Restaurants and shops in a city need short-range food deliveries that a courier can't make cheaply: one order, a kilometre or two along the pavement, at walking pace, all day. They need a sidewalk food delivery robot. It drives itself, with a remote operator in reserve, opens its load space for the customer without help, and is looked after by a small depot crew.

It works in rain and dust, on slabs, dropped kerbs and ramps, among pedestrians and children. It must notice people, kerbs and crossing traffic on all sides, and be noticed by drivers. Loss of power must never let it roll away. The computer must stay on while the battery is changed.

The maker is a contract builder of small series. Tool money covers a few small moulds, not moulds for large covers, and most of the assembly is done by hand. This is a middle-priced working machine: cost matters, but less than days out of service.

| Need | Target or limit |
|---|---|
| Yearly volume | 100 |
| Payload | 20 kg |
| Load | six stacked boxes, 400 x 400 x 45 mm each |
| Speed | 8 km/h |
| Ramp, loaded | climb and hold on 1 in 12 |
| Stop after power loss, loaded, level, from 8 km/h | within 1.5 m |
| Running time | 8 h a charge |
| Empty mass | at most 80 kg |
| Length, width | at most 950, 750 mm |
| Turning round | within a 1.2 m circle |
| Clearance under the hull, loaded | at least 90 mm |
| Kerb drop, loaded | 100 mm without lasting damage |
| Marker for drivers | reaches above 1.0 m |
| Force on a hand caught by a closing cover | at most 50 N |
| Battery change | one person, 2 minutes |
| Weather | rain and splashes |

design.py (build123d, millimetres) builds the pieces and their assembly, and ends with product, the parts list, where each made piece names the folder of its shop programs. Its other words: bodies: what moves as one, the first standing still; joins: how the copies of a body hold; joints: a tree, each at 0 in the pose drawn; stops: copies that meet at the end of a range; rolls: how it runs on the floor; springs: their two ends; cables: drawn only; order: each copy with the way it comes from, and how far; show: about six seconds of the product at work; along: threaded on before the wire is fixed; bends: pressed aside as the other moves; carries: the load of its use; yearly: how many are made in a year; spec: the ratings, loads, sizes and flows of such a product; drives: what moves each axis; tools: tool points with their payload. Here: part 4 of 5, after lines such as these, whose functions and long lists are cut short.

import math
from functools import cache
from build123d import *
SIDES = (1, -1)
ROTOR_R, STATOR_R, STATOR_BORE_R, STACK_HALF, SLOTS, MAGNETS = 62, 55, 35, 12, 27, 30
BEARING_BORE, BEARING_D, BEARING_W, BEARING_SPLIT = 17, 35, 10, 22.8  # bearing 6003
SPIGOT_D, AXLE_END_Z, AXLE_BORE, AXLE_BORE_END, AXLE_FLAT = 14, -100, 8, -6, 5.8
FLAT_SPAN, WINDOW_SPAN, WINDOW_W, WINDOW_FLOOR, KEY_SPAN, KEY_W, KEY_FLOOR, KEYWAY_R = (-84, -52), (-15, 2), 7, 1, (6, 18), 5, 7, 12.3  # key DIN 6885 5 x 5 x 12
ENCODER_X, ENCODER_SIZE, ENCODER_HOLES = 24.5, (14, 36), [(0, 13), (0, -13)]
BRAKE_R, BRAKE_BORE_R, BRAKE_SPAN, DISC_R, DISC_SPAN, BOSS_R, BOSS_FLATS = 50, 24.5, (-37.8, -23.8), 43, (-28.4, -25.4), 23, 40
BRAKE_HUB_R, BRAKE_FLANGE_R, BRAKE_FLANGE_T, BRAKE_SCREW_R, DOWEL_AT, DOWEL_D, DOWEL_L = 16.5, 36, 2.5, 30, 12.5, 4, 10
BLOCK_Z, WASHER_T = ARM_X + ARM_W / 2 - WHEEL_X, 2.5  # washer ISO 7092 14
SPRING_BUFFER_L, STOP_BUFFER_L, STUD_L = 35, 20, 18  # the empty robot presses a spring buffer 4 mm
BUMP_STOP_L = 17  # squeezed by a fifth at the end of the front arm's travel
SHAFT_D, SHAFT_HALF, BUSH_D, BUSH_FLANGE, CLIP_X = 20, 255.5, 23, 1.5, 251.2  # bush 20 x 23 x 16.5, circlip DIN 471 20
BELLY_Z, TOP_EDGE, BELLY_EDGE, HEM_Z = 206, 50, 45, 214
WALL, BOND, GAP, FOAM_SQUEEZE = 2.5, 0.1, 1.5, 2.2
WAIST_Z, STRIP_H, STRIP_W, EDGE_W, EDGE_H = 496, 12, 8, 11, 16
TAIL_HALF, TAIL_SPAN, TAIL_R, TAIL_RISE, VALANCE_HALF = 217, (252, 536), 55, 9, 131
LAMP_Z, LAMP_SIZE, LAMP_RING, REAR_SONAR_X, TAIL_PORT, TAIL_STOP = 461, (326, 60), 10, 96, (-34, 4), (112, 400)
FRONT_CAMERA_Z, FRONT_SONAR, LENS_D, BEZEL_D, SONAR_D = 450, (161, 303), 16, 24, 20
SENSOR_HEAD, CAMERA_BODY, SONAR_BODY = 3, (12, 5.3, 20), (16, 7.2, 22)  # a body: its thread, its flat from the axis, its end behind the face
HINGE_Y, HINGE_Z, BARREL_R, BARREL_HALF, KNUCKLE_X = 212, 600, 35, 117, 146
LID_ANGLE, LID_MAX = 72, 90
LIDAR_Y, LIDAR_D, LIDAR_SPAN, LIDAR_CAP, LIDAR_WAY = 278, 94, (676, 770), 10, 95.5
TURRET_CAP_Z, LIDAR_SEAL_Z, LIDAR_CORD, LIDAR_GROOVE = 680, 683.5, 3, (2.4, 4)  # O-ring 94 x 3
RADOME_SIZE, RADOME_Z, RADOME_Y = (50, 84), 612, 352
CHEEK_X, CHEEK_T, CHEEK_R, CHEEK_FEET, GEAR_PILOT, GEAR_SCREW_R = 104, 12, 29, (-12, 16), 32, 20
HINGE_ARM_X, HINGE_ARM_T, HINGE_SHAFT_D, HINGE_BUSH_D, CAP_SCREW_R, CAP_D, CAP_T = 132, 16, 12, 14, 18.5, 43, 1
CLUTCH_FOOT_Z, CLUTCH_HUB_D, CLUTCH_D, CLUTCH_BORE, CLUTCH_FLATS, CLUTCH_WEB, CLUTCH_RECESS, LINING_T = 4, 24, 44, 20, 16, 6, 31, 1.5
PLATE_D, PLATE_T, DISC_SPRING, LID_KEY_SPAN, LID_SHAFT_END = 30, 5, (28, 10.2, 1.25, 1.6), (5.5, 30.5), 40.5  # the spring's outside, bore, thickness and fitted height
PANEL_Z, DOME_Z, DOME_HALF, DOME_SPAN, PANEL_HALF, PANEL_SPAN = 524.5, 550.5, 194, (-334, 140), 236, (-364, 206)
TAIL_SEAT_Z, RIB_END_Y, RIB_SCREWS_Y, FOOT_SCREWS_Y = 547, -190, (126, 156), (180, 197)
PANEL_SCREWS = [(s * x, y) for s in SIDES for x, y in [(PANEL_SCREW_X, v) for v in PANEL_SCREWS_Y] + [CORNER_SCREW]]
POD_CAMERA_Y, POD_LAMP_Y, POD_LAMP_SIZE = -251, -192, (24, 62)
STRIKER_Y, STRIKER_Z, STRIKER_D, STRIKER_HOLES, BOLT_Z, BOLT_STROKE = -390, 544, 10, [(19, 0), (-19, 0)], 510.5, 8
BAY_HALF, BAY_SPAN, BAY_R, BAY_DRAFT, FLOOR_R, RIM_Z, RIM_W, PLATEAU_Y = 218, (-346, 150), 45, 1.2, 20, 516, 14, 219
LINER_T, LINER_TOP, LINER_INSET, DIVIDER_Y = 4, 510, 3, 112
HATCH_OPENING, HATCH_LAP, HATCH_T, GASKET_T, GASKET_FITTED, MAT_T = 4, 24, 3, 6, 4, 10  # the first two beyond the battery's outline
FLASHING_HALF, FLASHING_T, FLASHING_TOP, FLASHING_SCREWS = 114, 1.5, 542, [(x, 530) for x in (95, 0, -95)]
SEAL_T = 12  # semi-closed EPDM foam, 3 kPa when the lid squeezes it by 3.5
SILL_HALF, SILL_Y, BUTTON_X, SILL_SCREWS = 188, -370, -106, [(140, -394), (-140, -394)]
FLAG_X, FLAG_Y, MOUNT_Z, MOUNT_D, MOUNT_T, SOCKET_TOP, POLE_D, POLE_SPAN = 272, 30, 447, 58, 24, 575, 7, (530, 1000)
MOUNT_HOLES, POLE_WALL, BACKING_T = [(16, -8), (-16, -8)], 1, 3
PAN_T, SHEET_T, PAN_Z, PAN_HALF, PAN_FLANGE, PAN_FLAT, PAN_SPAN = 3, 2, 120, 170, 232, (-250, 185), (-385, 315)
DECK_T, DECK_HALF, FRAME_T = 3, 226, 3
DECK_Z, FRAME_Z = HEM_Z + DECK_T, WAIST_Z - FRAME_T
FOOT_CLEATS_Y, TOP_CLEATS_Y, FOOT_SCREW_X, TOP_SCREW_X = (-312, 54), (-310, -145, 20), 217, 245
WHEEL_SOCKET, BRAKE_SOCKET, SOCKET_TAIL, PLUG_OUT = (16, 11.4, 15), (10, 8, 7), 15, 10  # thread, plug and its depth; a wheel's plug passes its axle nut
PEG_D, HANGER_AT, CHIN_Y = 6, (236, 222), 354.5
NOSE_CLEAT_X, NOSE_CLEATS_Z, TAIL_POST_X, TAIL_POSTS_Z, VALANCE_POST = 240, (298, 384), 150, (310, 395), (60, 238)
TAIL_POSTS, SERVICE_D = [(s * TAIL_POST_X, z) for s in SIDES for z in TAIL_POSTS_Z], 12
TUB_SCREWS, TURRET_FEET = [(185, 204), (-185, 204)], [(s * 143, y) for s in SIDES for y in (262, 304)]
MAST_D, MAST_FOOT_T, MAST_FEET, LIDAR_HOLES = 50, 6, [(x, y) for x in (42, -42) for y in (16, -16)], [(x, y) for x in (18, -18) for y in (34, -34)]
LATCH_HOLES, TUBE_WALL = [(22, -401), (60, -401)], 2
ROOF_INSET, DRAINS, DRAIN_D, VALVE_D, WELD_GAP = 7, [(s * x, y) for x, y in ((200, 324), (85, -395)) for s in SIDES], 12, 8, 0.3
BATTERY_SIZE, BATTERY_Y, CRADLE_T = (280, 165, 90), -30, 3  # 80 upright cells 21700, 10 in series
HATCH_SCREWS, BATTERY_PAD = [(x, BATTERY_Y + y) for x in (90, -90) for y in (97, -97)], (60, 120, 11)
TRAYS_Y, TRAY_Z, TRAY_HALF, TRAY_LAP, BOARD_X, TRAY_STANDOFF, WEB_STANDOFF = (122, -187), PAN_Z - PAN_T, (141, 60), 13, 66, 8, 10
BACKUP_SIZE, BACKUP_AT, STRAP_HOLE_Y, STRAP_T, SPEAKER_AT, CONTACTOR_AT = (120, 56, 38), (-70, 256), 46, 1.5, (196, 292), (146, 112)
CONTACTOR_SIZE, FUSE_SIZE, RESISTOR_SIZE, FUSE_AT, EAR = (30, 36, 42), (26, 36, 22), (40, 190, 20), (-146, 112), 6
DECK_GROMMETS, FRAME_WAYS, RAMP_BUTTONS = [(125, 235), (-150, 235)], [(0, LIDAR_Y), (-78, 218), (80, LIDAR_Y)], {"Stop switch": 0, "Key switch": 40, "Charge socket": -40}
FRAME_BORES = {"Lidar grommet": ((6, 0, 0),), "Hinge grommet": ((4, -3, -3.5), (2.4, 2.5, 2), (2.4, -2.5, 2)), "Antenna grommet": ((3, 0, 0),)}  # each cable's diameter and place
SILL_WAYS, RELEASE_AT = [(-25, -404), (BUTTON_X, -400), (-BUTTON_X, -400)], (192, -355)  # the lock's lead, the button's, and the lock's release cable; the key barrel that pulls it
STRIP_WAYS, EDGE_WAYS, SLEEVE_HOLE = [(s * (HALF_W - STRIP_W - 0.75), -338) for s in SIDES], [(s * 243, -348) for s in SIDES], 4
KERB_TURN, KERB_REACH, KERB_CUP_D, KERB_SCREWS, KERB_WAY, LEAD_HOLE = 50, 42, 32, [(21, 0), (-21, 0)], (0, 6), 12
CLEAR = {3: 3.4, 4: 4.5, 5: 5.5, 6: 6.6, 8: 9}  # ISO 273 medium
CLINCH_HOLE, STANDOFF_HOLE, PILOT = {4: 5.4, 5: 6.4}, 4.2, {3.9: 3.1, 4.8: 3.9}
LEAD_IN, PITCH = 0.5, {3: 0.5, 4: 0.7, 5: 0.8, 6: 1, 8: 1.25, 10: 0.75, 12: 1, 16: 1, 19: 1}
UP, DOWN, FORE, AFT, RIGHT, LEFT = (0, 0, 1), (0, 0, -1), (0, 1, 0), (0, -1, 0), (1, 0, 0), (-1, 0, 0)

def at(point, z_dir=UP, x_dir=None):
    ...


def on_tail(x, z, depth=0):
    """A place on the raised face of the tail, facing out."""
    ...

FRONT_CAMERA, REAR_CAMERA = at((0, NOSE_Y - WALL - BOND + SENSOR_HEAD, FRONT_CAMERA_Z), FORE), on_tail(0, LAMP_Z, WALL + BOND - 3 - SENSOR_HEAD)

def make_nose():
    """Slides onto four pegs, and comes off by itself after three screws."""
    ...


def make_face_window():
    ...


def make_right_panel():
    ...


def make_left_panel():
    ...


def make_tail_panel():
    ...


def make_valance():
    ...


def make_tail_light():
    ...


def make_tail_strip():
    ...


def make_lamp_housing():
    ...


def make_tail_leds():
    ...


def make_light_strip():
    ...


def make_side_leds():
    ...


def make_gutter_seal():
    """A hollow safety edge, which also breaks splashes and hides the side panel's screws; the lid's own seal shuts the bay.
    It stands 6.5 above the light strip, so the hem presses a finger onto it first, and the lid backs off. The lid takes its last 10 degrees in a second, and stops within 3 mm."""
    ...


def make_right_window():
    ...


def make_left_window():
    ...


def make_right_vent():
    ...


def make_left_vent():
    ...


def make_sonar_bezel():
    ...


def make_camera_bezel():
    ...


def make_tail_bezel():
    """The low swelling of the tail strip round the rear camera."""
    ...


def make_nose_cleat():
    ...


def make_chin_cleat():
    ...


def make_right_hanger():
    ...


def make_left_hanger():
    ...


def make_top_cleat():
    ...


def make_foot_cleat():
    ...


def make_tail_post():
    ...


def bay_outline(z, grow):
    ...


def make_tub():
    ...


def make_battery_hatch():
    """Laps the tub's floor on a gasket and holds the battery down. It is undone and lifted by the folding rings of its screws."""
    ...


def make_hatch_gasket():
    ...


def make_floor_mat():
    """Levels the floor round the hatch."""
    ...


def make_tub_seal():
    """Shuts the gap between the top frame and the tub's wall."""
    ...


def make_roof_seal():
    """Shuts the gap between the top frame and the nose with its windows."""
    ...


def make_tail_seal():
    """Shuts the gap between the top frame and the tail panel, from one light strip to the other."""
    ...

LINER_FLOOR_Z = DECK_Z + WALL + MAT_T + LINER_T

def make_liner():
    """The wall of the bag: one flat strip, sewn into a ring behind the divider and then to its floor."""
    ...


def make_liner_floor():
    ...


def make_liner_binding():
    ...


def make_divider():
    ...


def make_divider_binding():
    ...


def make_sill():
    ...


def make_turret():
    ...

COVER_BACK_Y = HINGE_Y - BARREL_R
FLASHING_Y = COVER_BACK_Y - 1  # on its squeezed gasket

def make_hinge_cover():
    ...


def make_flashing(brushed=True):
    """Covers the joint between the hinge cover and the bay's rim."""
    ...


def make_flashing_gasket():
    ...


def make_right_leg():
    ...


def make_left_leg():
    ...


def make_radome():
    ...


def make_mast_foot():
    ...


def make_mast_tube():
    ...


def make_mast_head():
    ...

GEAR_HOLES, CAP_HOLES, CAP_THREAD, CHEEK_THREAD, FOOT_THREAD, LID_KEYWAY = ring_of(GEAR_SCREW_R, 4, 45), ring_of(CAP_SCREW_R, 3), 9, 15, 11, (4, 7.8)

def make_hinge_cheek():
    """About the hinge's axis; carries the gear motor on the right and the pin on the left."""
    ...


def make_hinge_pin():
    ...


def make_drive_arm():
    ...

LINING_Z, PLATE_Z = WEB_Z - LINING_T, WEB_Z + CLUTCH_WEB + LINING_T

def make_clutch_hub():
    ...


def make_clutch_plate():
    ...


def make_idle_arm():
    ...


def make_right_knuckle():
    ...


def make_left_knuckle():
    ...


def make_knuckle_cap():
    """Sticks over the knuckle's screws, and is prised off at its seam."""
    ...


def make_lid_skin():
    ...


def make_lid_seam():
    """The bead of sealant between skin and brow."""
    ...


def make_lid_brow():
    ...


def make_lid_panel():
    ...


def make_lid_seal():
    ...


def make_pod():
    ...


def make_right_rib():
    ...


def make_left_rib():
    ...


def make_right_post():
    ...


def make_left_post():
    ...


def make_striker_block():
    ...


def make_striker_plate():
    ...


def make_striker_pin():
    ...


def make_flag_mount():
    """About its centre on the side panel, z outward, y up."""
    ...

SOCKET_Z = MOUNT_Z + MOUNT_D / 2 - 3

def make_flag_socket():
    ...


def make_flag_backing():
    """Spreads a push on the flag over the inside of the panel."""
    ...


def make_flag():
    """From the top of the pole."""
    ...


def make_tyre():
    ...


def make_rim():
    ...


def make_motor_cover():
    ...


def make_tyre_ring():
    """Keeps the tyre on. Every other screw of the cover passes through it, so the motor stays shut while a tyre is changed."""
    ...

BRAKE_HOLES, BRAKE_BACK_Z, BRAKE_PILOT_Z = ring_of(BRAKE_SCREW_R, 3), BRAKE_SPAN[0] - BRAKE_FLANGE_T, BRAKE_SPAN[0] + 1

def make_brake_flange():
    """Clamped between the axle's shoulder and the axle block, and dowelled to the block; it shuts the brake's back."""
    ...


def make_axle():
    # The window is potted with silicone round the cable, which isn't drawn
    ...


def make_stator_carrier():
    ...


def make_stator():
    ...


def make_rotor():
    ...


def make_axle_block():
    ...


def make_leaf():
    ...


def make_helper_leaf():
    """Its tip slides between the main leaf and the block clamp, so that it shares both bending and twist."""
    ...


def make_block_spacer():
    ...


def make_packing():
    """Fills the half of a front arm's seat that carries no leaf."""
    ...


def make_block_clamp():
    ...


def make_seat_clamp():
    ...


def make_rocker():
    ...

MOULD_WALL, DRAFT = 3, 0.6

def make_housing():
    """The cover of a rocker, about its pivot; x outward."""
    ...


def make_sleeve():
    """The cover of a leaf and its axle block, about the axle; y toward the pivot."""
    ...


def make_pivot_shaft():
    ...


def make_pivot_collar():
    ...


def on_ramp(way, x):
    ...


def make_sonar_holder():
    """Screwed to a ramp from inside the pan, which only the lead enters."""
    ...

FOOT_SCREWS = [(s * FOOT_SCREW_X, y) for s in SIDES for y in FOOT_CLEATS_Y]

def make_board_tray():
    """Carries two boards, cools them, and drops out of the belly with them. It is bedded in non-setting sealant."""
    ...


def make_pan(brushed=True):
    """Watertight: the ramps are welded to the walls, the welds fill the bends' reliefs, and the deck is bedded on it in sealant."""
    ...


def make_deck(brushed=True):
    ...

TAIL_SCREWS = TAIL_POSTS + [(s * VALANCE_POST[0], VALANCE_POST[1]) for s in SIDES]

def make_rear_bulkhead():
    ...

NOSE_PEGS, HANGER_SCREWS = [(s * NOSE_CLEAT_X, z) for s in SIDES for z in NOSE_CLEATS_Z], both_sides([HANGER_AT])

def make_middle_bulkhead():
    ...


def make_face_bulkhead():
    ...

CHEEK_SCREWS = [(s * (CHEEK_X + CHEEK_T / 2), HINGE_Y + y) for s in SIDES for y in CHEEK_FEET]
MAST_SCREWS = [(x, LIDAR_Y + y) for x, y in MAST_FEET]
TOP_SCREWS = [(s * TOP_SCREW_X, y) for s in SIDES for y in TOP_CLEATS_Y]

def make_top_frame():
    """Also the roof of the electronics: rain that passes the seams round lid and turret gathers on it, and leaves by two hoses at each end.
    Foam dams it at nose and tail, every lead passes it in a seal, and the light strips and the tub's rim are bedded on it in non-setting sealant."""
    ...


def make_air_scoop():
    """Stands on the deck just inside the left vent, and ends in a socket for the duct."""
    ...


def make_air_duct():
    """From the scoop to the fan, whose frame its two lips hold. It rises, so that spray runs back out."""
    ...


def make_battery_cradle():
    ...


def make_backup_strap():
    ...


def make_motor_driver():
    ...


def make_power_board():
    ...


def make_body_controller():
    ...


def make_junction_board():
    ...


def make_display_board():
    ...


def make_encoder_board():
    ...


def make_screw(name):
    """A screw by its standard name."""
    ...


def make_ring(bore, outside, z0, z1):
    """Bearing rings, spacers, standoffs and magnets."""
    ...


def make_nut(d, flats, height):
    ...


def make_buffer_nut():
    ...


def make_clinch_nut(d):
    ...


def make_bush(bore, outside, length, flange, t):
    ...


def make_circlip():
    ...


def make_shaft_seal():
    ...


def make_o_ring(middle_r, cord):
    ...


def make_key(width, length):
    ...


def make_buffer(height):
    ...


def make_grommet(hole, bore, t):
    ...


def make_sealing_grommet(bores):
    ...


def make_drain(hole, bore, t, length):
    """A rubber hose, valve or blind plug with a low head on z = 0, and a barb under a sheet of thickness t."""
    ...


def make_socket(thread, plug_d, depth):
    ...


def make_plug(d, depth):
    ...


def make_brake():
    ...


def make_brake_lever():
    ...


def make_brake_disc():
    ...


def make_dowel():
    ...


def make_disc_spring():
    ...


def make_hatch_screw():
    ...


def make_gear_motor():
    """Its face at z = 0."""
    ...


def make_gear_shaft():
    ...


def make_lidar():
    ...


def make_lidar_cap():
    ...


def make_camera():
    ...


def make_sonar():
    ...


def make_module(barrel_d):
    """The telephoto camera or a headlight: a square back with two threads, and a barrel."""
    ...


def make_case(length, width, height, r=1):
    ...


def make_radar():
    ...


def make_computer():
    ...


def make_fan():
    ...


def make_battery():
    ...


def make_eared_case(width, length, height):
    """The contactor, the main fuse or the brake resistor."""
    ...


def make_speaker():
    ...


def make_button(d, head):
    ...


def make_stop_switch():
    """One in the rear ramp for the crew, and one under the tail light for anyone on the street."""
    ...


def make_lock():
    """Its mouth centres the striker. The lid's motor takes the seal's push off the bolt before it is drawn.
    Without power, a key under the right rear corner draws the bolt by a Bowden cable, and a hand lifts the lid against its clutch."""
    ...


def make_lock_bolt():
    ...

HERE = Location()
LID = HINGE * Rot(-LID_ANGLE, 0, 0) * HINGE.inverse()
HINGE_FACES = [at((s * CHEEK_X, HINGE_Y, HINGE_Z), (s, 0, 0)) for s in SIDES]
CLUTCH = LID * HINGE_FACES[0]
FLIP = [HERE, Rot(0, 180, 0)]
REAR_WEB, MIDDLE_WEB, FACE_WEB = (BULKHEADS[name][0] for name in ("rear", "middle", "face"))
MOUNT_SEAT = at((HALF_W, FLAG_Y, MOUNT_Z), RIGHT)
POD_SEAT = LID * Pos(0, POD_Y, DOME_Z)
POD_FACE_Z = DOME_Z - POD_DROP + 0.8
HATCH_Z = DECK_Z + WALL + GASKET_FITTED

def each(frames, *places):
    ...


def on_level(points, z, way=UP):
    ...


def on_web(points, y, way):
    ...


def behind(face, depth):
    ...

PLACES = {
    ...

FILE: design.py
    "Camera bezel": [FRONT_CAMERA * Pos(0, 0, -SENSOR_HEAD)], "Tail bezel": [HERE],
    **{name: [on_ramp(-1, x)] for name, x in RAMP_BUTTONS.items()},
    "Button nut": [at((BUTTON_X, STRIKER_Y, TAIL_SPAN[1] - WALL), DOWN)] + [on_ramp(-1, x) * at((0, 0, -PAN_T), DOWN) for x in RAMP_BUTTONS.values()] + on_level([RELEASE_AT], DECK_Z) + [behind(on_tail(*TAIL_STOP), WALL + BOND / 2)],
    "Release barrel": on_level([RELEASE_AT], HEM_Z - PAN_T, DOWN), "Tail stop switch": [on_tail(*TAIL_STOP)],

    "Hinge cheek": [Pos(s * (CHEEK_X + CHEEK_T / 2), HINGE_Y, HINGE_Z) for s in SIDES],
    "Cheek screw": on_level(CHEEK_SCREWS, FRAME_Z, DOWN),
    "Lid motor": HINGE_FACES[:1], "Lid motor shaft": [CLUTCH], "Hinge pin": HINGE_FACES[1:],
    "Motor screw": each(HINGE_FACES, *on_level(GEAR_HOLES, CHEEK_T)),
    "Lid key": [LID * Pos(CHEEK_X + sum(LID_KEY_SPAN) / 2, HINGE_Y, HINGE_Z + 3.5)],
    "Drive arm": [LID * Pos(HINGE_ARM_X, HINGE_Y, HINGE_Z)], "Idle arm": [LID * Pos(-HINGE_ARM_X, HINGE_Y, HINGE_Z)],
    "Clutch hub": [CLUTCH], "Inner lining": [CLUTCH * Pos(0, 0, LINING_Z)], "Outer lining": [CLUTCH * Pos(0, 0, PLATE_Z - LINING_T)], "Clutch plate": [CLUTCH * Pos(0, 0, PLATE_Z)],
    "Disc spring": [CLUTCH * Pos(0, 0, PLATE_Z + PLATE_T)], "Clutch nut": [CLUTCH * Pos(0, 0, PLATE_Z + PLATE_T + DISC_SPRING[3])],
    "Hinge bush": [LID * at((HINGE_ARM_T / 2 - HINGE_ARM_X, HINGE_Y, HINGE_Z), RIGHT)],
    "Right knuckle": [LID], "Left knuckle": [LID],
    "Knuckle screw": [LID * at((s * (KNUCKLE_X - CAP_T), HINGE_Y + u, HINGE_Z + v), (s, 0, 0)) for s in SIDES for u, v in CAP_HOLES],
    "Knuckle cap": [LID * at((s * (KNUCKLE_X - CAP_T), HINGE_Y, HINGE_Z), (s, 0, 0)) for s in SIDES],
    "Mast foot": [Pos(0, LIDAR_Y, WAIST_Z)], "Mast tube": [Pos(0, LIDAR_Y, WAIST_Z + MAST_FOOT_T)], "Mast head": [Pos(0, LIDAR_Y, LIDAR_SPAN[0] - FRAME_T)],
    "Mast screw": on_level(MAST_SCREWS, WAIST_Z + MAST_FOOT_T),
    "Lidar": [Pos(0, LIDAR_Y, LIDAR_SPAN[0])], "Lidar cap": [Pos(0, LIDAR_Y, LIDAR_SPAN[1] - LIDAR_CAP)], "Lidar O-ring": [Pos(0, LIDAR_Y, LIDAR_SEAL_Z)],
    "Lidar screw": on_level([(x, LIDAR_Y + y) for x, y in LIDAR_HOLES], LIDAR_SPAN[0] - FRAME_T, DOWN),
    "Turret": [HERE], "Hinge cover": [HERE], "Right leg": [HERE], "Left leg": [HERE], "Radome": [HERE], "Antenna": [at((0, RADOME_Y - MOULD_WALL, RADOME_Z), AFT)],
    "Turret screw": on_level(TURRET_FEET, WAIST_Z + 4),
    "Flashing": [HERE], "Flashing gasket": [at((0, COVER_BACK_Y, 0), AFT)], "Flashing screw": on_web(FLASHING_SCREWS, FLASHING_Y - FLASHING_T, AFT),

    "Nose": [HERE], "Face window": [HERE], "Right window": [HERE], "Left window": [HERE], "Right vent": [HERE], "Left vent": [HERE],
    "Sonar bezel": [Pos(0, 0, FRONT_SONAR[1]) * flip * Pos(0, 0, -FRONT_SONAR[1]) for flip in FLIP],
    "Nose cleat": [Pos(0, 0, z) * flip for z in NOSE_CLEATS_Z for flip in FLIP],
    "Chin cleat": [HERE], "Right hanger": [HERE], "Left hanger": [HERE],
    "Nose screw": on_level(HANGER_SCREWS, WAIST_Z), "Chin screw": on_level([(0, CHIN_Y)], HEM_Z, DOWN),
    "Right panel": [HERE], "Left panel": [HERE],
    "Top cleat": [Location((0, y, FRAME_Z), (0, 0, 90 - 90 * s)) for s in SIDES for y in TOP_CLEATS_Y],
    "Foot cleat": [Location((0, y, 0), (0, 0, 90 - 90 * s)) for s in SIDES for y in FOOT_CLEATS_Y],
    "Top cleat screw": on_level(TOP_SCREWS, WAIST_Z + WALL),
    "Foot cleat screw": on_level(FOOT_SCREWS, HEM_Z - PAN_T, DOWN),
    "Tail panel": [HERE], "Valance": [HERE], "Tail light": [HERE], "Tail strip": [HERE], "Lamp housing": [HERE], "Tail LED tape": [HERE],
    "Tail post": [Pos(0, 0, z) * flip for z in TAIL_POSTS_Z for flip in FLIP],
    "Tail screw": on_web(TAIL_SCREWS, REAR_WEB, FORE),
    "Light strip": [Pos(0, 0, WAIST_Z), Pos(0, 0, WAIST_Z + STRIP_H) * FLIP[1]],
    "Side LED tape": [Pos(0, 0, WAIST_Z), Pos(0, 0, WAIST_Z + STRIP_H) * FLIP[1]],
    "Gutter seal": [Pos(0, 0, WAIST_Z + WALL), Pos(0, 0, WAIST_Z + WALL + EDGE_H) * FLIP[1]],
    "Tub": [HERE], "Sill": [HERE], "Close button": [Pos(BUTTON_X, STRIKER_Y, TAIL_SPAN[1])],
    "Sill screw": on_level(SILL_SCREWS, WAIST_Z, DOWN),
    "Tub spacer": on_level(TUB_SCREWS, WAIST_Z), "Tub screw": on_level(TUB_SCREWS, RIM_Z),
    "Tub plug": [at((x, bay_outline(z, 0)[1][0][1], z), FORE) for x, z in TAIL_POSTS],
    "Battery hatch": [Pos(0, 0, HATCH_Z)], "Hatch gasket": [Pos(0, 0, HATCH_Z - GASKET_T)], "Hatch screw": on_level(HATCH_SCREWS, HATCH_Z + HATCH_T),
    "Battery pad": on_level([(x, BATTERY_Y) for x, _ in HATCH_SCREWS[::2]], HATCH_Z, DOWN),
    "Floor mat": [Pos(0, 0, DECK_Z + WALL)], "Liner": [HERE], "Liner floor": [Pos(0, 0, LINER_FLOOR_Z - LINER_T)], "Liner binding": [Pos(0, 0, LINER_TOP)],
    "Divider": [at((0, DIVIDER_Y, LINER_FLOOR_Z), AFT)], "Divider binding": [at((0, DIVIDER_Y, LINER_FLOOR_Z), AFT)],
    "Lock": [HERE], "Lock bolt": [HERE], "Lock screw": on_level(LATCH_HOLES, WAIST_Z + 2),
    "Flag mount": [MOUNT_SEAT], "Flag backing": [MOUNT_SEAT * Pos(0, 0, -WALL - BACKING_T)], "Mount screw": each([MOUNT_SEAT], *on_level(MOUNT_HOLES, -WALL - BACKING_T, DOWN)),
    "Flag socket": [Pos(FLAG_X, FLAG_Y, SOCKET_Z)], "Flag pole": [Pos(FLAG_X, FLAG_Y, POLE_SPAN[0])],
    "Flag": [Pos(FLAG_X, FLAG_Y, POLE_SPAN[1])], "Flag lamp": [Pos(FLAG_X, FLAG_Y, POLE_SPAN[1])],

    "Lid skin": [LID], "Lid brow": [LID], "Lid seam": [LID], "Lid panel": [LID], "Right rib": [LID], "Left rib": [LID], "Right post": [LID], "Left post": [LID], "Striker block": [LID],
    "Lid seal": [LID * Pos(0, 0, PANEL_Z - SEAL_T)],
    "Striker plate": [LID * Pos(0, STRIKER_Y, STRIKER_Z - 2)], "Striker pin": [LID * Pos(0, STRIKER_Y, STRIKER_Z)],
    "Striker screw": each([LID], *on_level([(x, STRIKER_Y) for x, _ in STRIKER_HOLES], STRIKER_Z - 2, DOWN)),
    "Rib screw": each([LID], *on_level([(s * HINGE_ARM_X, y) for s in SIDES for y in RIB_SCREWS_Y], TAIL_SEAT_Z - 12, DOWN)),
    "Hinge screw": each([LID], *on_level([(s * HINGE_ARM_X, y) for s in SIDES for y in FOOT_SCREWS_Y], PANEL_Z, DOWN)),
    "Panel screw": each([LID], *on_level(PANEL_SCREWS, PANEL_Z, DOWN)),
    "Pod": [POD_SEAT], "Pod screw": each([POD_SEAT], *on_level([(0, s * 68) for s in SIDES], WALL)),
    "Bay lamp": [LID * Pos(0, POD_LAMP_Y, POD_FACE_Z)],
}

# Machine screws, the clutch nut and the axle nuts (30 N m) go in with medium thread locker.
SCREWS = {
    "Encoder screw": "ISO7380 M3x8", "Rim screw": "ISO7380 M4x12", "Axle set screw": "ISO4026 M6x10", "Block screw": "ISO4762 M8x30", "Sleeve screw": "ISO7380 M4x12",
    "Seat screw": "ISO4762 M6x30", "Housing screw": "ISO7380 M4x8", "Collar screw": "ISO4762 M5x10", "Collar set screw": "ISO4026 M6x6", "Deck screw": "ISO7380 M5x10",
    "Bulkhead screw": "ISO7380 M5x8", "Frame screw": "ISO7380 M5x8", "Tray board screw": "ISO7380 M3x6", "Display screw": "ISO7380 M3x6", "Controller screw": "ISO7380 M3x6",
    "Floor screw": "ISO7380 M4x8", "Tray screw": "ISO7380 M4x8", "Strap screw": "ISO7380 M4x8", "Computer screw": "ISO7380 M4x8", "Fan screw": "ISO7380 M4x30", "Radar screw": "ISO7380 M3x6",
    "Module screw": "ISO7380 M3x6", "Cheek screw": "ISO4762 M6x16", "Motor screw": "ISO7380 M5x20", "Knuckle screw": "ISO10642 M3x12",
    "Mast screw": "ISO7380 M4x12", "Lidar screw": "ISO7380 M4x10", "Turret screw": "ISO7380 M4x10", "Nose screw": "TAPPING 3.9x13", "Top cleat screw": "TAPPING 3.9x16",
    "Foot cleat screw": "TAPPING 3.9x16", "Tail screw": "TAPPING 3.9x13", "Sill screw": "TAPPING 3.9x13", "Tub screw": "ISO7380 M4x25", "Lock screw": "ISO7380 M4x8",
    "Mount screw": "TAPPING 3.9x16", "Striker screw": "TAPPING 3.9x13", "Rib screw": "TAPPING 4.8x25", "Hinge screw": "ISO7380 M5x12", "Panel screw": "TAPPING 3.9x13", "Pod screw": "TAPPING 3.9x13",
    "Ring screw": "ISO7380 M4x12", "Brake screw": "ISO10642 M3x8", "Junction screw": "ISO7380 M3x6", "Resistor screw": "ISO7380 M4x8", "Flashing screw": "TAPPING 3.9x9.5", "Chin screw": "TAPPING 3.9x13",
    "Holder screw": "TAPPING 3.9x13", "Duct screw": "TAPPING 3.9x16",
}

if __name__ == "__main__":
    assembly = Compound(children=[
        *[p * make_tyre() for p in PLACES["Tyre"]],  # Tyre
        *[p * make_rim() for p in PLACES["Rim"]],  # Rim
        *[p * make_motor_cover() for p in PLACES["Motor cover"]],  # Motor cover
        *[p * make_axle() for p in PLACES["Axle"]],  # Axle
        *[p * make_stator_carrier() for p in PLACES["Stator carrier"]],  # Stator carrier
        *[p * make_stator() for p in PLACES["Stator"]],  # Stator
        *[p * make_rotor() for p in PLACES["Rotor"]],  # Rotor
        *[p * make_ring(BEARING_BORE, BEARING_SPLIT, 0, BEARING_W) for p in PLACES["Bearing inner ring"]],  # Bearing inner ring
        *[p * make_ring(BEARING_SPLIT + 0.1, BEARING_D, 0, BEARING_W) for p in PLACES["Bearing outer ring"]],  # Bearing outer ring
        *[p * make_shaft_seal() for p in PLACES["Shaft seal"]],  # Shaft seal
        *[p * make_o_ring(ROTOR_R - 0.5, 2) for p in PLACES["Cover O-ring"]],  # Cover O-ring
        *[p * make_key(KEY_W, KEY_SPAN[1] - KEY_SPAN[0]) for p in PLACES["Carrier key"]],  # Carrier key
        *[p * make_ring(2 * ENCODER_X - 6, 2 * ENCODER_X + 6, -1.5, 0) for p in PLACES["Encoder ring"]],  # Encoder ring
        *[p * make_encoder_board() for p in PLACES["Encoder board"]],  # Encoder board
        *[p * make_screw(SCREWS["Encoder screw"]) for p in PLACES["Encoder screw"]],  # Encoder screw
        *[p * make_screw(SCREWS["Rim screw"]) for p in PLACES["Rim screw"]],  # Rim screw
        *[p * make_tyre_ring() for p in PLACES["Tyre ring"]],  # Tyre ring
        *[p * make_screw(SCREWS["Ring screw"]) for p in PLACES["Ring screw"]],  # Ring screw
        *[p * make_brake() for p in PLACES["Brake"]],  # Brake
        *[p * make_brake_disc() for p in PLACES["Brake disc"]],  # Brake disc
        *[p * make_brake_lever() for p in PLACES["Brake lever"]],  # Brake lever
        *[p * make_brake_flange() for p in PLACES["Brake flange"]],  # Brake flange
        *[p * make_screw(SCREWS["Brake screw"]) for p in PLACES["Brake screw"]],  # Brake screw
        *[p * make_dowel() for p in PLACES["Brake dowel"]],  # Brake dowel
        *[p * make_ring(5, AXLE_BORE + 0.6, 0, 10) for p in PLACES["Axle seal"]],  # Axle seal
        *[p * make_ring(3, 6.2, 0, 9) for p in PLACES["Lead sleeve"]],  # Lead sleeve
        *[p * make_ring(15, 24, 0, WASHER_T) for p in PLACES["Axle washer"]],  # Axle washer
        *[p * make_nut(SPIGOT_D, 21, 7) for p in PLACES["Axle nut"]],  # Axle nut
        *[p * make_axle_block() for p in PLACES["Axle block"]],  # Axle block
        *[p * make_screw(SCREWS["Axle set screw"]) for p in PLACES["Axle set screw"]],  # Axle set screw
        *[p * make_block_clamp() for p in PLACES["Block clamp"]],  # Block clamp
        *[p * make_screw(SCREWS["Block screw"]) for p in PLACES["Block screw"]],  # Block screw
        *[p * make_sleeve() for p in PLACES["Sleeve"]],  # Sleeve
        *[p * make_screw(SCREWS["Sleeve screw"]) for p in PLACES["Sleeve screw"]],  # Sleeve screw
        *[p * make_leaf() for p in PLACES["Leaf"]],  # Leaf
        *[p * make_helper_leaf() for p in PLACES["Helper leaf"]],  # Helper leaf
        *[p * make_block_spacer() for p in PLACES["Block spacer"]],  # Block spacer
        *[p * make_packing() for p in PLACES["Packing"]],  # Packing
        *[p * make_rocker() for p in PLACES["Rocker"]],  # Rocker
        *[p * make_housing() for p in PLACES["Housing"]],  # Housing
        *[p * make_seat_clamp() for p in PLACES["Seat clamp"]],  # Seat clamp
        *[p * make_screw(SCREWS["Seat screw"]) for p in PLACES["Seat screw"]],  # Seat screw
        *[p * make_screw(SCREWS["Housing screw"]) for p in PLACES["Housing screw"]],  # Housing screw
        *[p * make_bush(SHAFT_D + 0.04, BUSH_D, 16.5, 30, BUSH_FLANGE) for p in PLACES["Pivot bush"]],  # Pivot bush
        *[p * make_pivot_shaft() for p in PLACES["Pivot shaft"]],  # Pivot shaft
        *[p * make_pivot_collar() for p in PLACES["Pivot collar"]],  # Pivot collar
        *[p * make_screw(SCREWS["Collar screw"]) for p in PLACES["Collar screw"]],  # Collar screw
        *[p * make_screw(SCREWS["Collar set screw"]) for p in PLACES["Collar set screw"]],  # Collar set screw
        *[p * make_circlip() for p in PLACES["Circlip"]],  # Circlip
        *[p * make_buffer(SPRING_BUFFER_L) for p in PLACES["Spring buffer"]],  # Spring buffer
        *[p * make_buffer(STOP_BUFFER_L) for p in PLACES["Stop buffer"]],  # Stop buffer
        *[p * make_buffer(BUMP_STOP_L) for p in PLACES["Bump stop"]],  # Bump stop
        *[p * make_buffer_nut() for p in PLACES["Buffer nut"]],  # Buffer nut
        PLACES["Pan"][0] * make_pan(),  # Pan-1
        PLACES["Deck"][0] * make_deck(),  # Deck-1
        PLACES["Rear bulkhead"][0] * make_rear_bulkhead(),  # Rear bulkhead-1
        PLACES["Middle bulkhead"][0] * make_middle_bulkhead(),  # Middle bulkhead-1
        PLACES["Face bulkhead"][0] * make_face_bulkhead(),  # Face bulkhead-1
        PLACES["Top frame"][0] * make_top_frame(),  # Top frame-1
        *[p * make_clinch_nut(5) for p in PLACES["Pan nut M5"]],  # Pan nut M5
        *[p * make_clinch_nut(4) for p in PLACES["Pan nut M4"]],  # Pan nut M4
        *[p * make_clinch_nut(4) for p in PLACES["Tray nut"]],  # Tray nut
        *[p * make_board_tray() for p in PLACES["Board tray"]],  # Board tray
        *[p * make_ring(3, STANDOFF_HOLE, 0, TRAY_STANDOFF) for p in PLACES["Tray standoff"]],  # Tray standoff
        *[p * make_screw(SCREWS["Tray screw"]) for p in PLACES["Tray screw"]],  # Tray screw
        *[p * make_drain(VALVE_D, 3, PAN_T, 8) for p in PLACES["Drain valve"]],  # Drain valve
        *[p * make_socket(*WHEEL_SOCKET) for p in PLACES["Wheel socket"]],  # Wheel socket
        *[p * make_plug(*WHEEL_SOCKET[1:]) for p in PLACES["Wheel plug"]],  # Wheel plug
        *[p * make_nut(WHEEL_SOCKET[0], 19, 2.5) for p in PLACES["Wheel socket nut"]],  # Wheel socket nut
        *[p * make_socket(*BRAKE_SOCKET) for p in PLACES["Brake socket"]],  # Brake socket
        *[p * make_plug(*BRAKE_SOCKET[1:]) for p in PLACES["Brake plug"]],  # Brake plug
        *[p * make_nut(BRAKE_SOCKET[0], 12, 2.5) for p in PLACES["Brake socket nut"]],  # Brake socket nut
        *[p * make_screw(SCREWS["Deck screw"]) for p in PLACES["Deck screw"]],  # Deck screw
        *[p * make_clinch_nut(4) for p in PLACES["Deck nut"]],  # Deck nut
        *[p * make_clinch_nut(5) for p in PLACES["Hatch nut"]],  # Hatch nut
        *[p * make_grommet(20, 15, DECK_T) for p in PLACES["Deck grommet"]],  # Deck grommet
        *[p * make_clinch_nut(5) for p in PLACES["Bulkhead nut"]],  # Bulkhead nut
        *[p * make_screw(SCREWS["Bulkhead screw"]) for p in PLACES["Bulkhead screw"]],  # Bulkhead screw
        *[p * make_screw(SCREWS["Frame screw"]) for p in PLACES["Frame screw"]],  # Frame screw
        *[p * make_clinch_nut(4) for p in PLACES["Frame nut"]],  # Frame nut
        PLACES["Lidar grommet"][0] * make_sealing_grommet(FRAME_BORES["Lidar grommet"]),  # Lidar grommet-1
        PLACES["Hinge grommet"][0] * make_sealing_grommet(FRAME_BORES["Hinge grommet"]),  # Hinge grommet-1
        PLACES["Antenna grommet"][0] * make_sealing_grommet(FRAME_BORES["Antenna grommet"]),  # Antenna grommet-1
        PLACES["Roof seal"][0] * make_roof_seal(),  # Roof seal-1
        PLACES["Tail seal"][0] * make_tail_seal(),  # Tail seal-1
        PLACES["Tub seal"][0] * make_tub_seal(),  # Tub seal-1
        *[p * make_drain(DRAIN_D, 8, FRAME_T, WAIST_Z - BELLY_Z) for p in PLACES["Drain hose"]],  # Drain hose
        *[p * make_grommet(LEAD_HOLE, 2.5, FRAME_T) for p in PLACES["Sill grommet"]],  # Sill grommet

        *[p * make_ring(1.2, SLEEVE_HOLE + 0.7, 0, 6) for p in PLACES["Strip sleeve"]],  # Strip sleeve
        *[p * make_ring(3, STANDOFF_HOLE, 0, WEB_STANDOFF) for p in PLACES["Web standoff"]],  # Web standoff
        *[p * make_ring(3, STANDOFF_HOLE, 0, WEB_STANDOFF) for p in PLACES["Junction standoff"]],  # Junction standoff
        *[p * make_motor_driver() for p in PLACES["Motor driver"]],  # Motor driver
        PLACES["Power board"][0] * make_power_board(),  # Power board-1
        PLACES["Display board"][0] * make_display_board(),  # Display board-1
        PLACES["Body controller"][0] * make_body_controller(),  # Body controller-1
        *[p * make_case(84, 26, TRAY_STANDOFF - PAN_T) for p in PLACES["Cooling pad"]],  # Cooling pad
        *[p * make_screw(SCREWS["Tray board screw"]) for p in PLACES["Tray board screw"]],  # Tray board screw
        *[p * make_screw(SCREWS["Display screw"]) for p in PLACES["Display screw"]],  # Display screw
        *[p * make_screw(SCREWS["Controller screw"]) for p in PLACES["Controller screw"]],  # Controller screw
        PLACES["Junction board"][0] * make_junction_board(),  # Junction board-1
        *[p * make_screw(SCREWS["Junction screw"]) for p in PLACES["Junction screw"]],  # Junction screw
        PLACES["Battery cradle"][0] * make_battery_cradle(),  # Battery cradle-1
        PLACES["Battery"][0] * make_battery(),  # Battery-1
        PLACES["Battery socket"][0] * make_case(36, 22, 20),  # Battery socket-1
        PLACES["Contactor"][0] * make_eared_case(*CONTACTOR_SIZE),  # Contactor-1
        PLACES["Main fuse"][0] * make_eared_case(*FUSE_SIZE),  # Main fuse-1
        PLACES["Brake resistor"][0] * make_eared_case(*RESISTOR_SIZE),  # Brake resistor-1
        *[p * make_clinch_nut(4) for p in PLACES["Resistor nut"]],  # Resistor nut
        *[p * make_screw(SCREWS["Resistor screw"]) for p in PLACES["Resistor screw"]],  # Resistor screw
        *[p * make_screw(SCREWS["Floor screw"]) for p in PLACES["Floor screw"]],  # Floor screw
        PLACES["Backup battery"][0] * make_case(*BACKUP_SIZE, 4),  # Backup battery-1
        PLACES["Backup strap"][0] * make_backup_strap(),  # Backup strap-1
        *[p * make_screw(SCREWS["Strap screw"]) for p in PLACES["Strap screw"]],  # Strap screw
        PLACES["Speaker"][0] * make_speaker(),  # Speaker-1
        PLACES["Computer"][0] * make_computer(),  # Computer-1
        PLACES["Fan"][0] * make_fan(),  # Fan-1
        *[p * make_screw(SCREWS["Computer screw"]) for p in PLACES["Computer screw"]],  # Computer screw
        *[p * make_clinch_nut(4) for p in PLACES["Computer nut"]],  # Computer nut
        *[p * make_screw(SCREWS["Fan screw"]) for p in PLACES["Fan screw"]],  # Fan screw
        PLACES["Air scoop"][0] * make_air_scoop(),  # Air scoop-1
        PLACES["Air duct"][0] * make_air_duct(),  # Air duct-1
        *[p * make_screw(SCREWS["Duct screw"]) for p in PLACES["Duct screw"]],  # Duct screw
        *[p * make_radar() for p in PLACES["Radar"]],  # Radar
        *[p * make_screw(SCREWS["Radar screw"]) for p in PLACES["Radar screw"]],  # Radar screw
        PLACES["Telephoto camera"][0] * make_module(LENS_D),  # Telephoto camera-1
        *[p * make_module(24) for p in PLACES["Headlight"]],  # Headlight
        *[p * make_screw(SCREWS["Module screw"]) for p in PLACES["Module screw"]],  # Module screw
        *[p * make_camera() for p in PLACES["Camera"]],  # Camera
        *[p * make_nut(CAMERA_BODY[0], 14, 2.5) for p in PLACES["Camera nut"]],  # Camera nut
        *[p * make_camera_bezel() for p in PLACES["Camera bezel"]],  # Camera bezel
        PLACES["Tail bezel"][0] * make_tail_bezel(),  # Tail bezel-1
        *[p * make_sonar() for p in PLACES["Sonar"]],  # Sonar
        *[p * make_nut(SONAR_BODY[0], 19, 3) for p in PLACES["Sonar nut"]],  # Sonar nut
        *[p * make_sonar_holder() for p in PLACES["Sonar holder"]],  # Sonar holder
        *[p * make_screw(SCREWS["Holder screw"]) for p in PLACES["Holder screw"]],  # Holder screw
        *[p * make_grommet(LEAD_HOLE, 2.5, PAN_T) for p in PLACES["Sonar grommet"]],  # Sonar grommet
        PLACES["Stop switch"][0] * make_stop_switch(),  # Stop switch-1
        PLACES["Tail stop switch"][0] * make_stop_switch(),  # Tail stop switch-1
        PLACES["Key switch"][0] * make_button(19, 24),  # Key switch-1
        PLACES["Charge socket"][0] * make_button(19, 24),  # Charge socket-1
        PLACES["Release barrel"][0] * make_button(19, 24),  # Release barrel-1
        *[p * make_nut(19, 22, 2.5) for p in PLACES["Button nut"]],  # Button nut
        *[p * make_hinge_cheek() for p in PLACES["Hinge cheek"]],  # Hinge cheek
        *[p * make_screw(SCREWS["Cheek screw"]) for p in PLACES["Cheek screw"]],  # Cheek screw
        PLACES["Lid motor"][0] * make_gear_motor(),  # Lid motor-1
        PLACES["Lid motor shaft"][0] * make_gear_shaft(),  # Lid motor shaft-1
        PLACES["Hinge pin"][0] * make_hinge_pin(),  # Hinge pin-1
        *[p * make_screw(SCREWS["Motor screw"]) for p in PLACES["Motor screw"]],  # Motor screw
        PLACES["Lid key"][0] * make_key(LID_KEYWAY[0], LID_KEY_SPAN[1] - LID_KEY_SPAN[0]),  # Lid key-1
        PLACES["Drive arm"][0] * make_drive_arm(),  # Drive arm-1
        PLACES["Idle arm"][0] * make_idle_arm(),  # Idle arm-1
        PLACES["Clutch hub"][0] * make_clutch_hub(),  # Clutch hub-1
        PLACES["Inner lining"][0] * make_ring(CLUTCH_BORE + 0.2, CLUTCH_D, 0, LINING_T),  # Inner lining-1
        PLACES["Outer lining"][0] * make_ring(CLUTCH_BORE + 0.2, PLATE_D, 0, LINING_T),  # Outer lining-1
        PLACES["Clutch plate"][0] * make_clutch_plate(),  # Clutch plate-1
        PLACES["Disc spring"][0] * make_disc_spring(),  # Disc spring-1
        PLACES["Clutch nut"][0] * make_nut(10, 16, 5),  # Clutch nut-1
        PLACES["Hinge bush"][0] * make_bush(HINGE_SHAFT_D + 0.04, HINGE_BUSH_D, 15, 20, 1),  # Hinge bush-1
        PLACES["Right knuckle"][0] * make_right_knuckle(),  # Right knuckle-1
        PLACES["Left knuckle"][0] * make_left_knuckle(),  # Left knuckle-1
        *[p * make_screw(SCREWS["Knuckle screw"]) for p in PLACES["Knuckle screw"]],  # Knuckle screw
        *[p * make_knuckle_cap() for p in PLACES["Knuckle cap"]],  # Knuckle cap
        PLACES["Mast foot"][0] * make_mast_foot(),  # Mast foot-1
        PLACES["Mast tube"][0] * make_mast_tube(),  # Mast tube-1
        PLACES["Mast head"][0] * make_mast_head(),  # Mast head-1
        *[p * make_screw(SCREWS["Mast screw"]) for p in PLACES["Mast screw"]],  # Mast screw
        PLACES["Lidar"][0] * make_lidar(),  # Lidar-1
        PLACES["Lidar cap"][0] * make_lidar_cap(),  # Lidar cap-1
        PLACES["Lidar O-ring"][0] * make_o_ring((LIDAR_D + LIDAR_CORD) / 2, LIDAR_CORD),  # Lidar O-ring-1
        *[p * make_screw(SCREWS["Lidar screw"]) for p in PLACES["Lidar screw"]],  # Lidar screw
        PLACES["Turret"][0] * make_turret(),  # Turret-1
        PLACES["Hinge cover"][0] * make_hinge_cover(),  # Hinge cover-1
        PLACES["Right leg"][0] * make_right_leg(),  # Right leg-1
        PLACES["Left leg"][0] * make_left_leg(),  # Left leg-1
        PLACES["Radome"][0] * make_radome(),  # Radome-1
        PLACES["Antenna"][0] * make_case(36, 60, 9, 4),  # Antenna-1
        *[p * make_screw(SCREWS["Turret screw"]) for p in PLACES["Turret screw"]],  # Turret screw
        PLACES["Flashing"][0] * make_flashing(),  # Flashing-1
        PLACES["Flashing gasket"][0] * make_flashing_gasket(),  # Flashing gasket-1
        *[p * make_screw(SCREWS["Flashing screw"]) for p in PLACES["Flashing screw"]],  # Flashing screw
        PLACES["Nose"][0] * make_nose(),  # Nose-1
        PLACES["Face window"][0] * make_face_window(),  # Face window-1
        PLACES["Right window"][0] * make_right_window(),  # Right window-1
        PLACES["Left window"][0] * make_left_window(),  # Left window-1
        PLACES["Right vent"][0] * make_right_vent(),  # Right vent-1
        PLACES["Left vent"][0] * make_left_vent(),  # Left vent-1
        *[p * make_sonar_bezel() for p in PLACES["Sonar bezel"]],  # Sonar bezel
        *[p * make_nose_cleat() for p in PLACES["Nose cleat"]],  # Nose cleat
        *[p * make_screw(SCREWS["Nose screw"]) for p in PLACES["Nose screw"]],  # Nose screw
        PLACES["Chin cleat"][0] * make_chin_cleat(),  # Chin cleat-1
        PLACES["Chin screw"][0] * make_screw(SCREWS["Chin screw"]),  # Chin screw-1
        PLACES["Right hanger"][0] * make_right_hanger(),  # Right hanger-1
        PLACES["Left hanger"][0] * make_left_hanger(),  # Left hanger-1
        PLACES["Right panel"][0] * make_right_panel(),  # Right panel-1
        PLACES["Left panel"][0] * make_left_panel(),  # Left panel-1
        *[p * make_top_cleat() for p in PLACES["Top cleat"]],  # Top cleat
        *[p * make_foot_cleat() for p in PLACES["Foot cleat"]],  # Foot cleat
        *[p * make_screw(SCREWS["Top cleat screw"]) for p in PLACES["Top cleat screw"]],  # Top cleat screw
        *[p * make_screw(SCREWS["Foot cleat screw"]) for p in PLACES["Foot cleat screw"]],  # Foot cleat screw
        PLACES["Tail panel"][0] * make_tail_panel(),  # Tail panel-1
        PLACES["Valance"][0] * make_valance(),  # Valance-1
        PLACES["Tail light"][0] * make_tail_light(),  # Tail light-1
        PLACES["Tail strip"][0] * make_tail_strip(),  # Tail strip-1
        PLACES["Lamp housing"][0] * make_lamp_housing(),  # Lamp housing-1
        PLACES["Tail LED tape"][0] * make_tail_leds(),  # Tail LED tape-1
        *[p * make_tail_post() for p in PLACES["Tail post"]],  # Tail post
        *[p * make_screw(SCREWS["Tail screw"]) for p in PLACES["Tail screw"]],  # Tail screw
        *[p * make_light_strip() for p in PLACES["Light strip"]],  # Light strip
        *[p * make_side_leds() for p in PLACES["Side LED tape"]],  # Side LED tape
        *[p * make_gutter_seal() for p in PLACES["Gutter seal"]],  # Gutter seal
        PLACES["Tub"][0] * make_tub(),  # Tub-1
        PLACES["Sill"][0] * make_sill(),  # Sill-1
        PLACES["Close button"][0] * make_button(19, 24),  # Close button-1
        *[p * make_screw(SCREWS["Sill screw"]) for p in PLACES["Sill screw"]],  # Sill screw
        *[p * make_ring(CLEAR[4], 10, 0, RIM_Z - WALL - WAIST_Z) for p in PLACES["Tub spacer"]],  # Tub spacer
        *[p * make_screw(SCREWS["Tub screw"]) for p in PLACES["Tub screw"]],  # Tub screw
        *[p * make_drain(SERVICE_D, 0, WALL, 6) for p in PLACES["Tub plug"]],  # Tub plug
        PLACES["Battery hatch"][0] * make_battery_hatch(),  # Battery hatch-1
        PLACES["Hatch gasket"][0] * make_hatch_gasket(),  # Hatch gasket-1
        *[p * make_hatch_screw() for p in PLACES["Hatch screw"]],  # Hatch screw
        *[p * make_case(*BATTERY_PAD) for p in PLACES["Battery pad"]],  # Battery pad
        PLACES["Floor mat"][0] * make_floor_mat(),  # Floor mat-1
        PLACES["Liner"][0] * make_liner(),  # Liner-1
        PLACES["Liner floor"][0] * make_liner_floor(),  # Liner floor-1
        PLACES["Liner binding"][0] * make_liner_binding(),  # Liner binding-1
        PLACES["Divider"][0] * make_divider(),  # Divider-1
        PLACES["Divider binding"][0] * make_divider_binding(),  # Divider binding-1
        PLACES["Lock"][0] * make_lock(),  # Lock-1
        PLACES["Lock bolt"][0] * make_lock_bolt(),  # Lock bolt-1
        *[p * make_screw(SCREWS["Lock screw"]) for p in PLACES["Lock screw"]],  # Lock screw
        PLACES["Flag mount"][0] * make_flag_mount(),  # Flag mount-1
        PLACES["Flag backing"][0] * make_flag_backing(),  # Flag backing-1
        *[p * make_screw(SCREWS["Mount screw"]) for p in PLACES["Mount screw"]],  # Mount screw
        PLACES["Flag socket"][0] * make_flag_socket(),  # Flag socket-1
        PLACES["Flag pole"][0] * make_ring(POLE_D - 2 * POLE_WALL, POLE_D, 0, POLE_SPAN[1] - POLE_SPAN[0]),  # Flag pole-1
        PLACES["Flag"][0] * make_flag(),  # Flag-1
        PLACES["Flag lamp"][0] * make_ring(2, 5, 0, 84),  # Flag lamp-1
        PLACES["Lid skin"][0] * make_lid_skin(),  # Lid skin-1
        PLACES["Lid brow"][0] * make_lid_brow(),  # Lid brow-1
        PLACES["Lid seam"][0] * make_lid_seam(),  # Lid seam-1
        PLACES["Lid panel"][0] * make_lid_panel(),  # Lid panel-1
        PLACES["Right rib"][0] * make_right_rib(),  # Right rib-1
        PLACES["Left rib"][0] * make_left_rib(),  # Left rib-1
        PLACES["Right post"][0] * make_right_post(),  # Right post-1
        PLACES["Left post"][0] * make_left_post(),  # Left post-1
        PLACES["Striker block"][0] * make_striker_block(),  # Striker block-1
        PLACES["Lid seal"][0] * make_lid_seal(),  # Lid seal-1
        PLACES["Striker plate"][0] * make_striker_plate(),  # Striker plate-1
        PLACES["Striker pin"][0] * make_striker_pin(),  # Striker pin-1
        *[p * make_screw(SCREWS["Striker screw"]) for p in PLACES["Striker screw"]],  # Striker screw
        *[p * make_screw(SCREWS["Rib screw"]) for p in PLACES["Rib screw"]],  # Rib screw
        *[p * make_screw(SCREWS["Hinge screw"]) for p in PLACES["Hinge screw"]],  # Hinge screw
        *[p * make_screw(SCREWS["Panel screw"]) for p in PLACES["Panel screw"]],  # Panel screw
        PLACES["Pod"][0] * make_pod(),  # Pod-1
        *[p * make_screw(SCREWS["Pod screw"]) for p in PLACES["Pod screw"]],  # Pod screw
        PLACES["Bay lamp"][0] * make_case(*POD_LAMP_SIZE, 8, 2),  # Bay lamp-1
    ])


# ---------------------------------------------------------------- product

def copies(*names):
    return [f"{name}-{k + 1}" for name in names for k in range(len(PLACES[name]))]


def share(k, of, *names):
    """The copies that belong to the k-th of several like units."""
    return [c for name in names for n in [len(PLACES[name]) // of] for c in copies(name)[k * n:(k + 1) * n]]


def join(first, second, how):
    """Pairs copies in their order; the fewer are shared out among the more."""
    a, b = (copies(v) if isinstance(v, str) else v for v in (first, second))
    n = max(len(a), len(b))
    return [[a[k * len(a) // n], b[k * len(b) // n], how] for k in range(n)]


def put(names, way=None, travel=0, **more):
    step = {"put": (copies(names) if names in PLACES else [names]) if isinstance(names, str) else names, **more}
    return {**step, "from": [round(v, 4) for v in way], "travel": travel} if way else step


def group(name, *steps):
    return {"group": name, "steps": list(steps)}


def lid_way(way):
    return tuple((Rot(-LID_ANGLE, 0, 0) * Pos(way)).position)


def out_of(frame):
    return tuple(Plane(frame).z_dir)


WHITE, BLACK, ALLOY = "#f1efea plastic", "#1c1c1e plastic", "aluminium"
SHEET, BAR = "aluminium 5052-H32", "aluminium 6061-T6"
MADE = [
    ("ASA", WHITE, "Nose", "Right panel", "Left panel", "Tail panel", "Lid skin", "Lid brow", "Lid panel", "Tub", "Knuckle cap"),
    ("PC", "#202226 plastic", "Face window"),  # smoked: eyes, headlights and telephoto camera work through it
    ("PA12", "#f1efea paint", "Turret", "Hinge cover", "Radome", "Right knuckle", "Left knuckle", "Valance", "Sill", "Pod"),
    ("PA12", WHITE, "Nose cleat", "Chin cleat", "Right hanger", "Left hanger", "Top cleat", "Foot cleat", "Tail post", "Lamp housing", "Right rib", "Left rib", "Right post", "Left post", "Striker block", "Battery cradle", "Right leg", "Left leg", "Air scoop", "Air duct"),
    ("PA12", "#35383d paint", "Right window", "Left window", "Flag mount"),
    ("PA12", "#1c1c1e paint", "Right vent", "Left vent", "Sonar bezel", "Camera bezel", "Tail bezel", "Sonar holder"), ("ASA", "#1c1c1e plastic", "Housing", "Sleeve"),
    ("PETG", "translucent #e3101f plastic", "Flag"),
    ("acrylic", "#f0606c plastic", "Tail light"), ("acrylic", BLACK, "Tail strip"), ("acrylic", "#b4b6e0 plastic", "Light strip"),
    ("rubber NR", "black rubber", "Tyre"),
    ("foam", "#e4dcdc rubber", "Lid seal", "Tail seal"), ("foam", "black rubber", "Liner binding", "Divider binding"),
    ("foam", "black rubber", "Roof seal", "Tub seal", "Hatch gasket", "Flashing gasket", "Floor mat"),
    ("felt", "#c9ccd2 paint", "Liner", "Liner floor", "Divider"),
    (SHEET, "black paint", "Pan", "Deck"), (SHEET, "black anodised", "Board tray", "Tyre ring"), (SHEET, "#f1efea paint", "Flashing"),
    (SHEET, ALLOY, "Rear bulkhead", "Middle bulkhead", "Face bulkhead", "Top frame", "Backup strap", "Battery hatch", "Flag backing", "Mast foot", "Mast head"),
    ("aluminium 6063-T6", ALLOY, "Mast tube"),
    (BAR, "black anodised", "Rim", "Motor cover", "Rocker", "Axle block", "Pivot collar", "Flag socket"),
    (BAR, ALLOY, "Stator carrier", "Hinge cheek", "Drive arm", "Idle arm"),
    ("alloy steel 42CrMo4", "zinc steel", "Axle", "Pivot shaft"), ("stainless steel 303", "stainless steel", "Hinge pin", "Striker pin", "Clutch hub", "Brake flange"),
    ("spring steel", "blackened steel", "Leaf", "Helper leaf"), ("mild steel S235", "zinc steel", "Block clamp", "Block spacer", "Packing"), ("structural steel S355", "zinc steel", "Seat clamp"),
    ("stainless steel 304", "stainless steel", "Striker plate", "Clutch plate"),
    ("FR4", "green plastic", "Motor driver", "Power board", "Body controller", "Display board", "Encoder board", "Junction board"),
]


def unit(name, finish, material, grams, *threads):
    return {"bought": name, "finish": finish, "material": material, "grams": grams, **({"threads": [t for ts in threads for t in ts]} if threads else {})}


def threads(d, points, z0, z1, male=False, pitch=None):
    return [{"male": male, "d": d, "pitch": pitch or PITCH[d], "from": [x, y, z0], "to": [x, y, z1]} for x, y in points]


HUB_MOTOR = "frameless outer-rotor brushless motor 124 x 24, 27 slots, 30 magnets, 36 V, 5 N m, 14 N m peak, 230 rpm, Hall sensors"
LID_MOTOR = "planetary gear motor 52 mm, 24 V, 400:1, 7.5 rpm, 16 N m, with encoder and brake, keyed 12 mm shaft with an M10 x 1 end"
WHEEL_BRAKE = "slim spring-applied brake 100 x 14, 5 N m, 24 V 8 W, enclosed, with a latching hand release lever, for a 40 mm square hub"
LIDAR, LOCK = "lidar, 64 beams, 12 V 10 W", "solenoid bolt lock 12 V 6 W, 8 mm stroke, spring shut, for a 10 mm pin, with lid switch and an eye for a release wire"
BOUGHT = {
    "Stator": unit(HUB_MOTOR, "copper", "electrical steel and copper", 1000), "Rotor": unit(HUB_MOTOR, "steel", "steel and NdFeB", 430),
    "Bearing inner ring": {"bought": "BEARING 6003"}, "Bearing outer ring": {"bought": "BEARING 6003"},
    "Shaft seal": unit("radial shaft seal DIN 3760 A 17 x 30 x 7, NBR", "black rubber", "rubber NBR", 5), "Cover O-ring": {"bought": "ORING 121x2"},
    "Carrier key": unit("parallel key DIN 6885 A 5 x 5 x 12", "steel", "steel", 2), "Lid key": unit("parallel key DIN 6885 A 4 x 4 x 25", "steel", "steel", 3),
    "Encoder ring": unit("multipole ring magnet 55 x 43 x 1.5, 14 poles", "dark grey plastic", "ferrite", 6), "Axle nut": {"bought": "ISO4035 M14x1.5"},
    "Axle washer": unit("small washer ISO 7092 14, 15 x 24 x 2.5, 300 HV", "zinc steel", "steel", 5),
    "Brake": unit(WHEEL_BRAKE, "blackened steel", "steel and copper", 480, threads(3, BRAKE_HOLES, BRAKE_SPAN[0], BRAKE_SPAN[0] + 7)),
    "Brake disc": unit(WHEEL_BRAKE, "dark grey plastic", "friction lining", 25), "Brake dowel": {"bought": f"ISO2338 {DOWEL_D}x{DOWEL_L}"},
    "Brake lever": unit(WHEEL_BRAKE, "blackened steel", "steel", 50),
    "Axle seal": unit("cable seal for an 8 mm bore, 5 mm cable", "black rubber", "silicone", 0.4), "Lead sleeve": unit("silicone sleeve 6 x 3 x 9", "grey rubber", "silicone", 0.2),
    "Pivot bush": unit("flanged polymer bush 20 x 23 x 16.5", "dark grey plastic", "acetal (POM)", 3), "Hinge bush": unit("flanged polymer bush 12 x 14 x 15", "dark grey plastic", "acetal (POM)", 1),
    "Circlip": {**unit("shaft circlip DIN 471 20 x 1.2, stainless", "stainless steel", "stainless spring steel", 1.3), "flexible": True},
    "Spring buffer": unit("rubber buffer 25 x 35, one stud M6 x 18, 55 N/mm", "black rubber", "rubber CR", 30, threads(6, [(0, 0)], 0, STUD_L, True)),
    "Stop buffer": unit("rubber buffer 25 x 20, one stud M6 x 18", "black rubber", "rubber CR", 21, threads(6, [(0, 0)], 0, STUD_L, True)),
    "Bump stop": unit("rubber buffer 25 x 17, one stud M6 x 18", "black rubber", "rubber CR", 19, threads(6, [(0, 0)], 0, STUD_L, True)), "Buffer nut": {"bought": "ISO7040 M6"},
    "Pan nut M5": {"bought": "CLINCH M5"}, "Bulkhead nut": {"bought": "CLINCH M5"}, "Pan nut M4": {"bought": "CLINCH M4"}, "Tray nut": {"bought": "CLINCH M4"}, "Computer nut": {"bought": "CLINCH M4"},
    "Deck nut": {"bought": "CLINCH M4"}, "Frame nut": {"bought": "CLINCH M4"}, "Resistor nut": {"bought": "CLINCH M4"}, "Hatch nut": {"bought": "CLINCH M5"}, "Junction standoff": {"bought": "STANDOFF M3x10"},
    "Tray standoff": {"bought": "STANDOFF M3x8"}, "Web standoff": {"bought": "STANDOFF M3x10"}, "Tub spacer": unit("aluminium spacer 10 x 4.5 x 17.5", ALLOY, "aluminium", 3),
    "Wheel socket": unit("sealed hub motor socket M16 x 1 for a panel, 3 poles of 15 A and 7 signals", BLACK, "PA6-GF30", 12, threads(16, [(0, 0)], 0, -SOCKET_TAIL, True)),
    "Wheel plug": unit("sealed push-in hub motor plug 11.4 mm, 3 poles of 15 A and 7 signals, moulded on its cable", BLACK, "PA6", 5),
    "Brake socket": unit("sealed snap-in socket 8 mm, M10 x 0.75 for a panel, 3 poles of 3 A", "nickel", "brass", 6, threads(10, [(0, 0)], 0, -SOCKET_TAIL, True)),
    "Brake plug": unit("sealed snap-in plug 8 mm, 3 poles of 3 A, moulded on its cable", BLACK, "PA6", 2),
    "Wheel socket nut": unit("hex lock nut M16x1, 19 across flats, 2.5 high", "nickel", "brass", 2.4, threads(16, [(0, 0)], 0, 2.5)),
    "Brake socket nut": unit("hex lock nut M10x0.75, 12 across flats, 2.5 high", "nickel", "brass", 1, threads(10, [(0, 0)], 0, 2.5)),
    "Drain valve": unit("push-in duckbill drain valve for an 8 mm hole, 3 mm panel", "black rubber", "silicone", 0.5),
    "Drain hose": unit("push-in drain hose 11 x 8 for a 12 mm hole, 3 mm panel, cut to 290", "black rubber", "rubber EPDM", 16),
    "Tub plug": unit("push-in blind grommet for a 12 mm hole, 2.5 mm panel", "grey rubber", "silicone", 1),
    "Hatch screw": unit("folding-ring screw M5 x 16, head 22 x 3", "stainless steel", "stainless steel", 11, threads(5, [(0, 0)], 0, -16, True)),
    "Battery pad": unit("self-adhesive foam block 120 x 60 x 11", "black rubber", "foam", 8),
    "Gutter seal": unit("self-adhesive pressure-sensitive safety edge, hollow profile 11 x 16, trips at 15 N, with 8k2 end resistor and lead, cut to 550", "#3c3f45 rubber", "rubber EPDM", 60),
    "Lidar O-ring": {"bought": f"ORING {LIDAR_D}x{LIDAR_CORD}"}, "Lid seam": unit("polyurethane sealant, from a cartridge", "#b9b7b2 rubber", "polyurethane rubber", 2),
    **{name: unit(f"push-in sealing grommet for a 20 mm hole, 3 mm panel, cables of {' + '.join(f'{bore[0]:g}' for bore in bores)} mm", "black rubber", "rubber EPDM", 3) for name, bores in FRAME_BORES.items()},
    "Deck grommet": unit("push-in grommet for a 20 mm hole, bore 15, 3 mm panel", "black rubber", "rubber EPDM", 2),
    **dict.fromkeys(("Sill grommet", "Sonar grommet"), unit("push-in slit sealing grommet for a 12 mm hole, 3 mm panel, cable of 2.5 mm", "black rubber", "rubber EPDM", 1)),
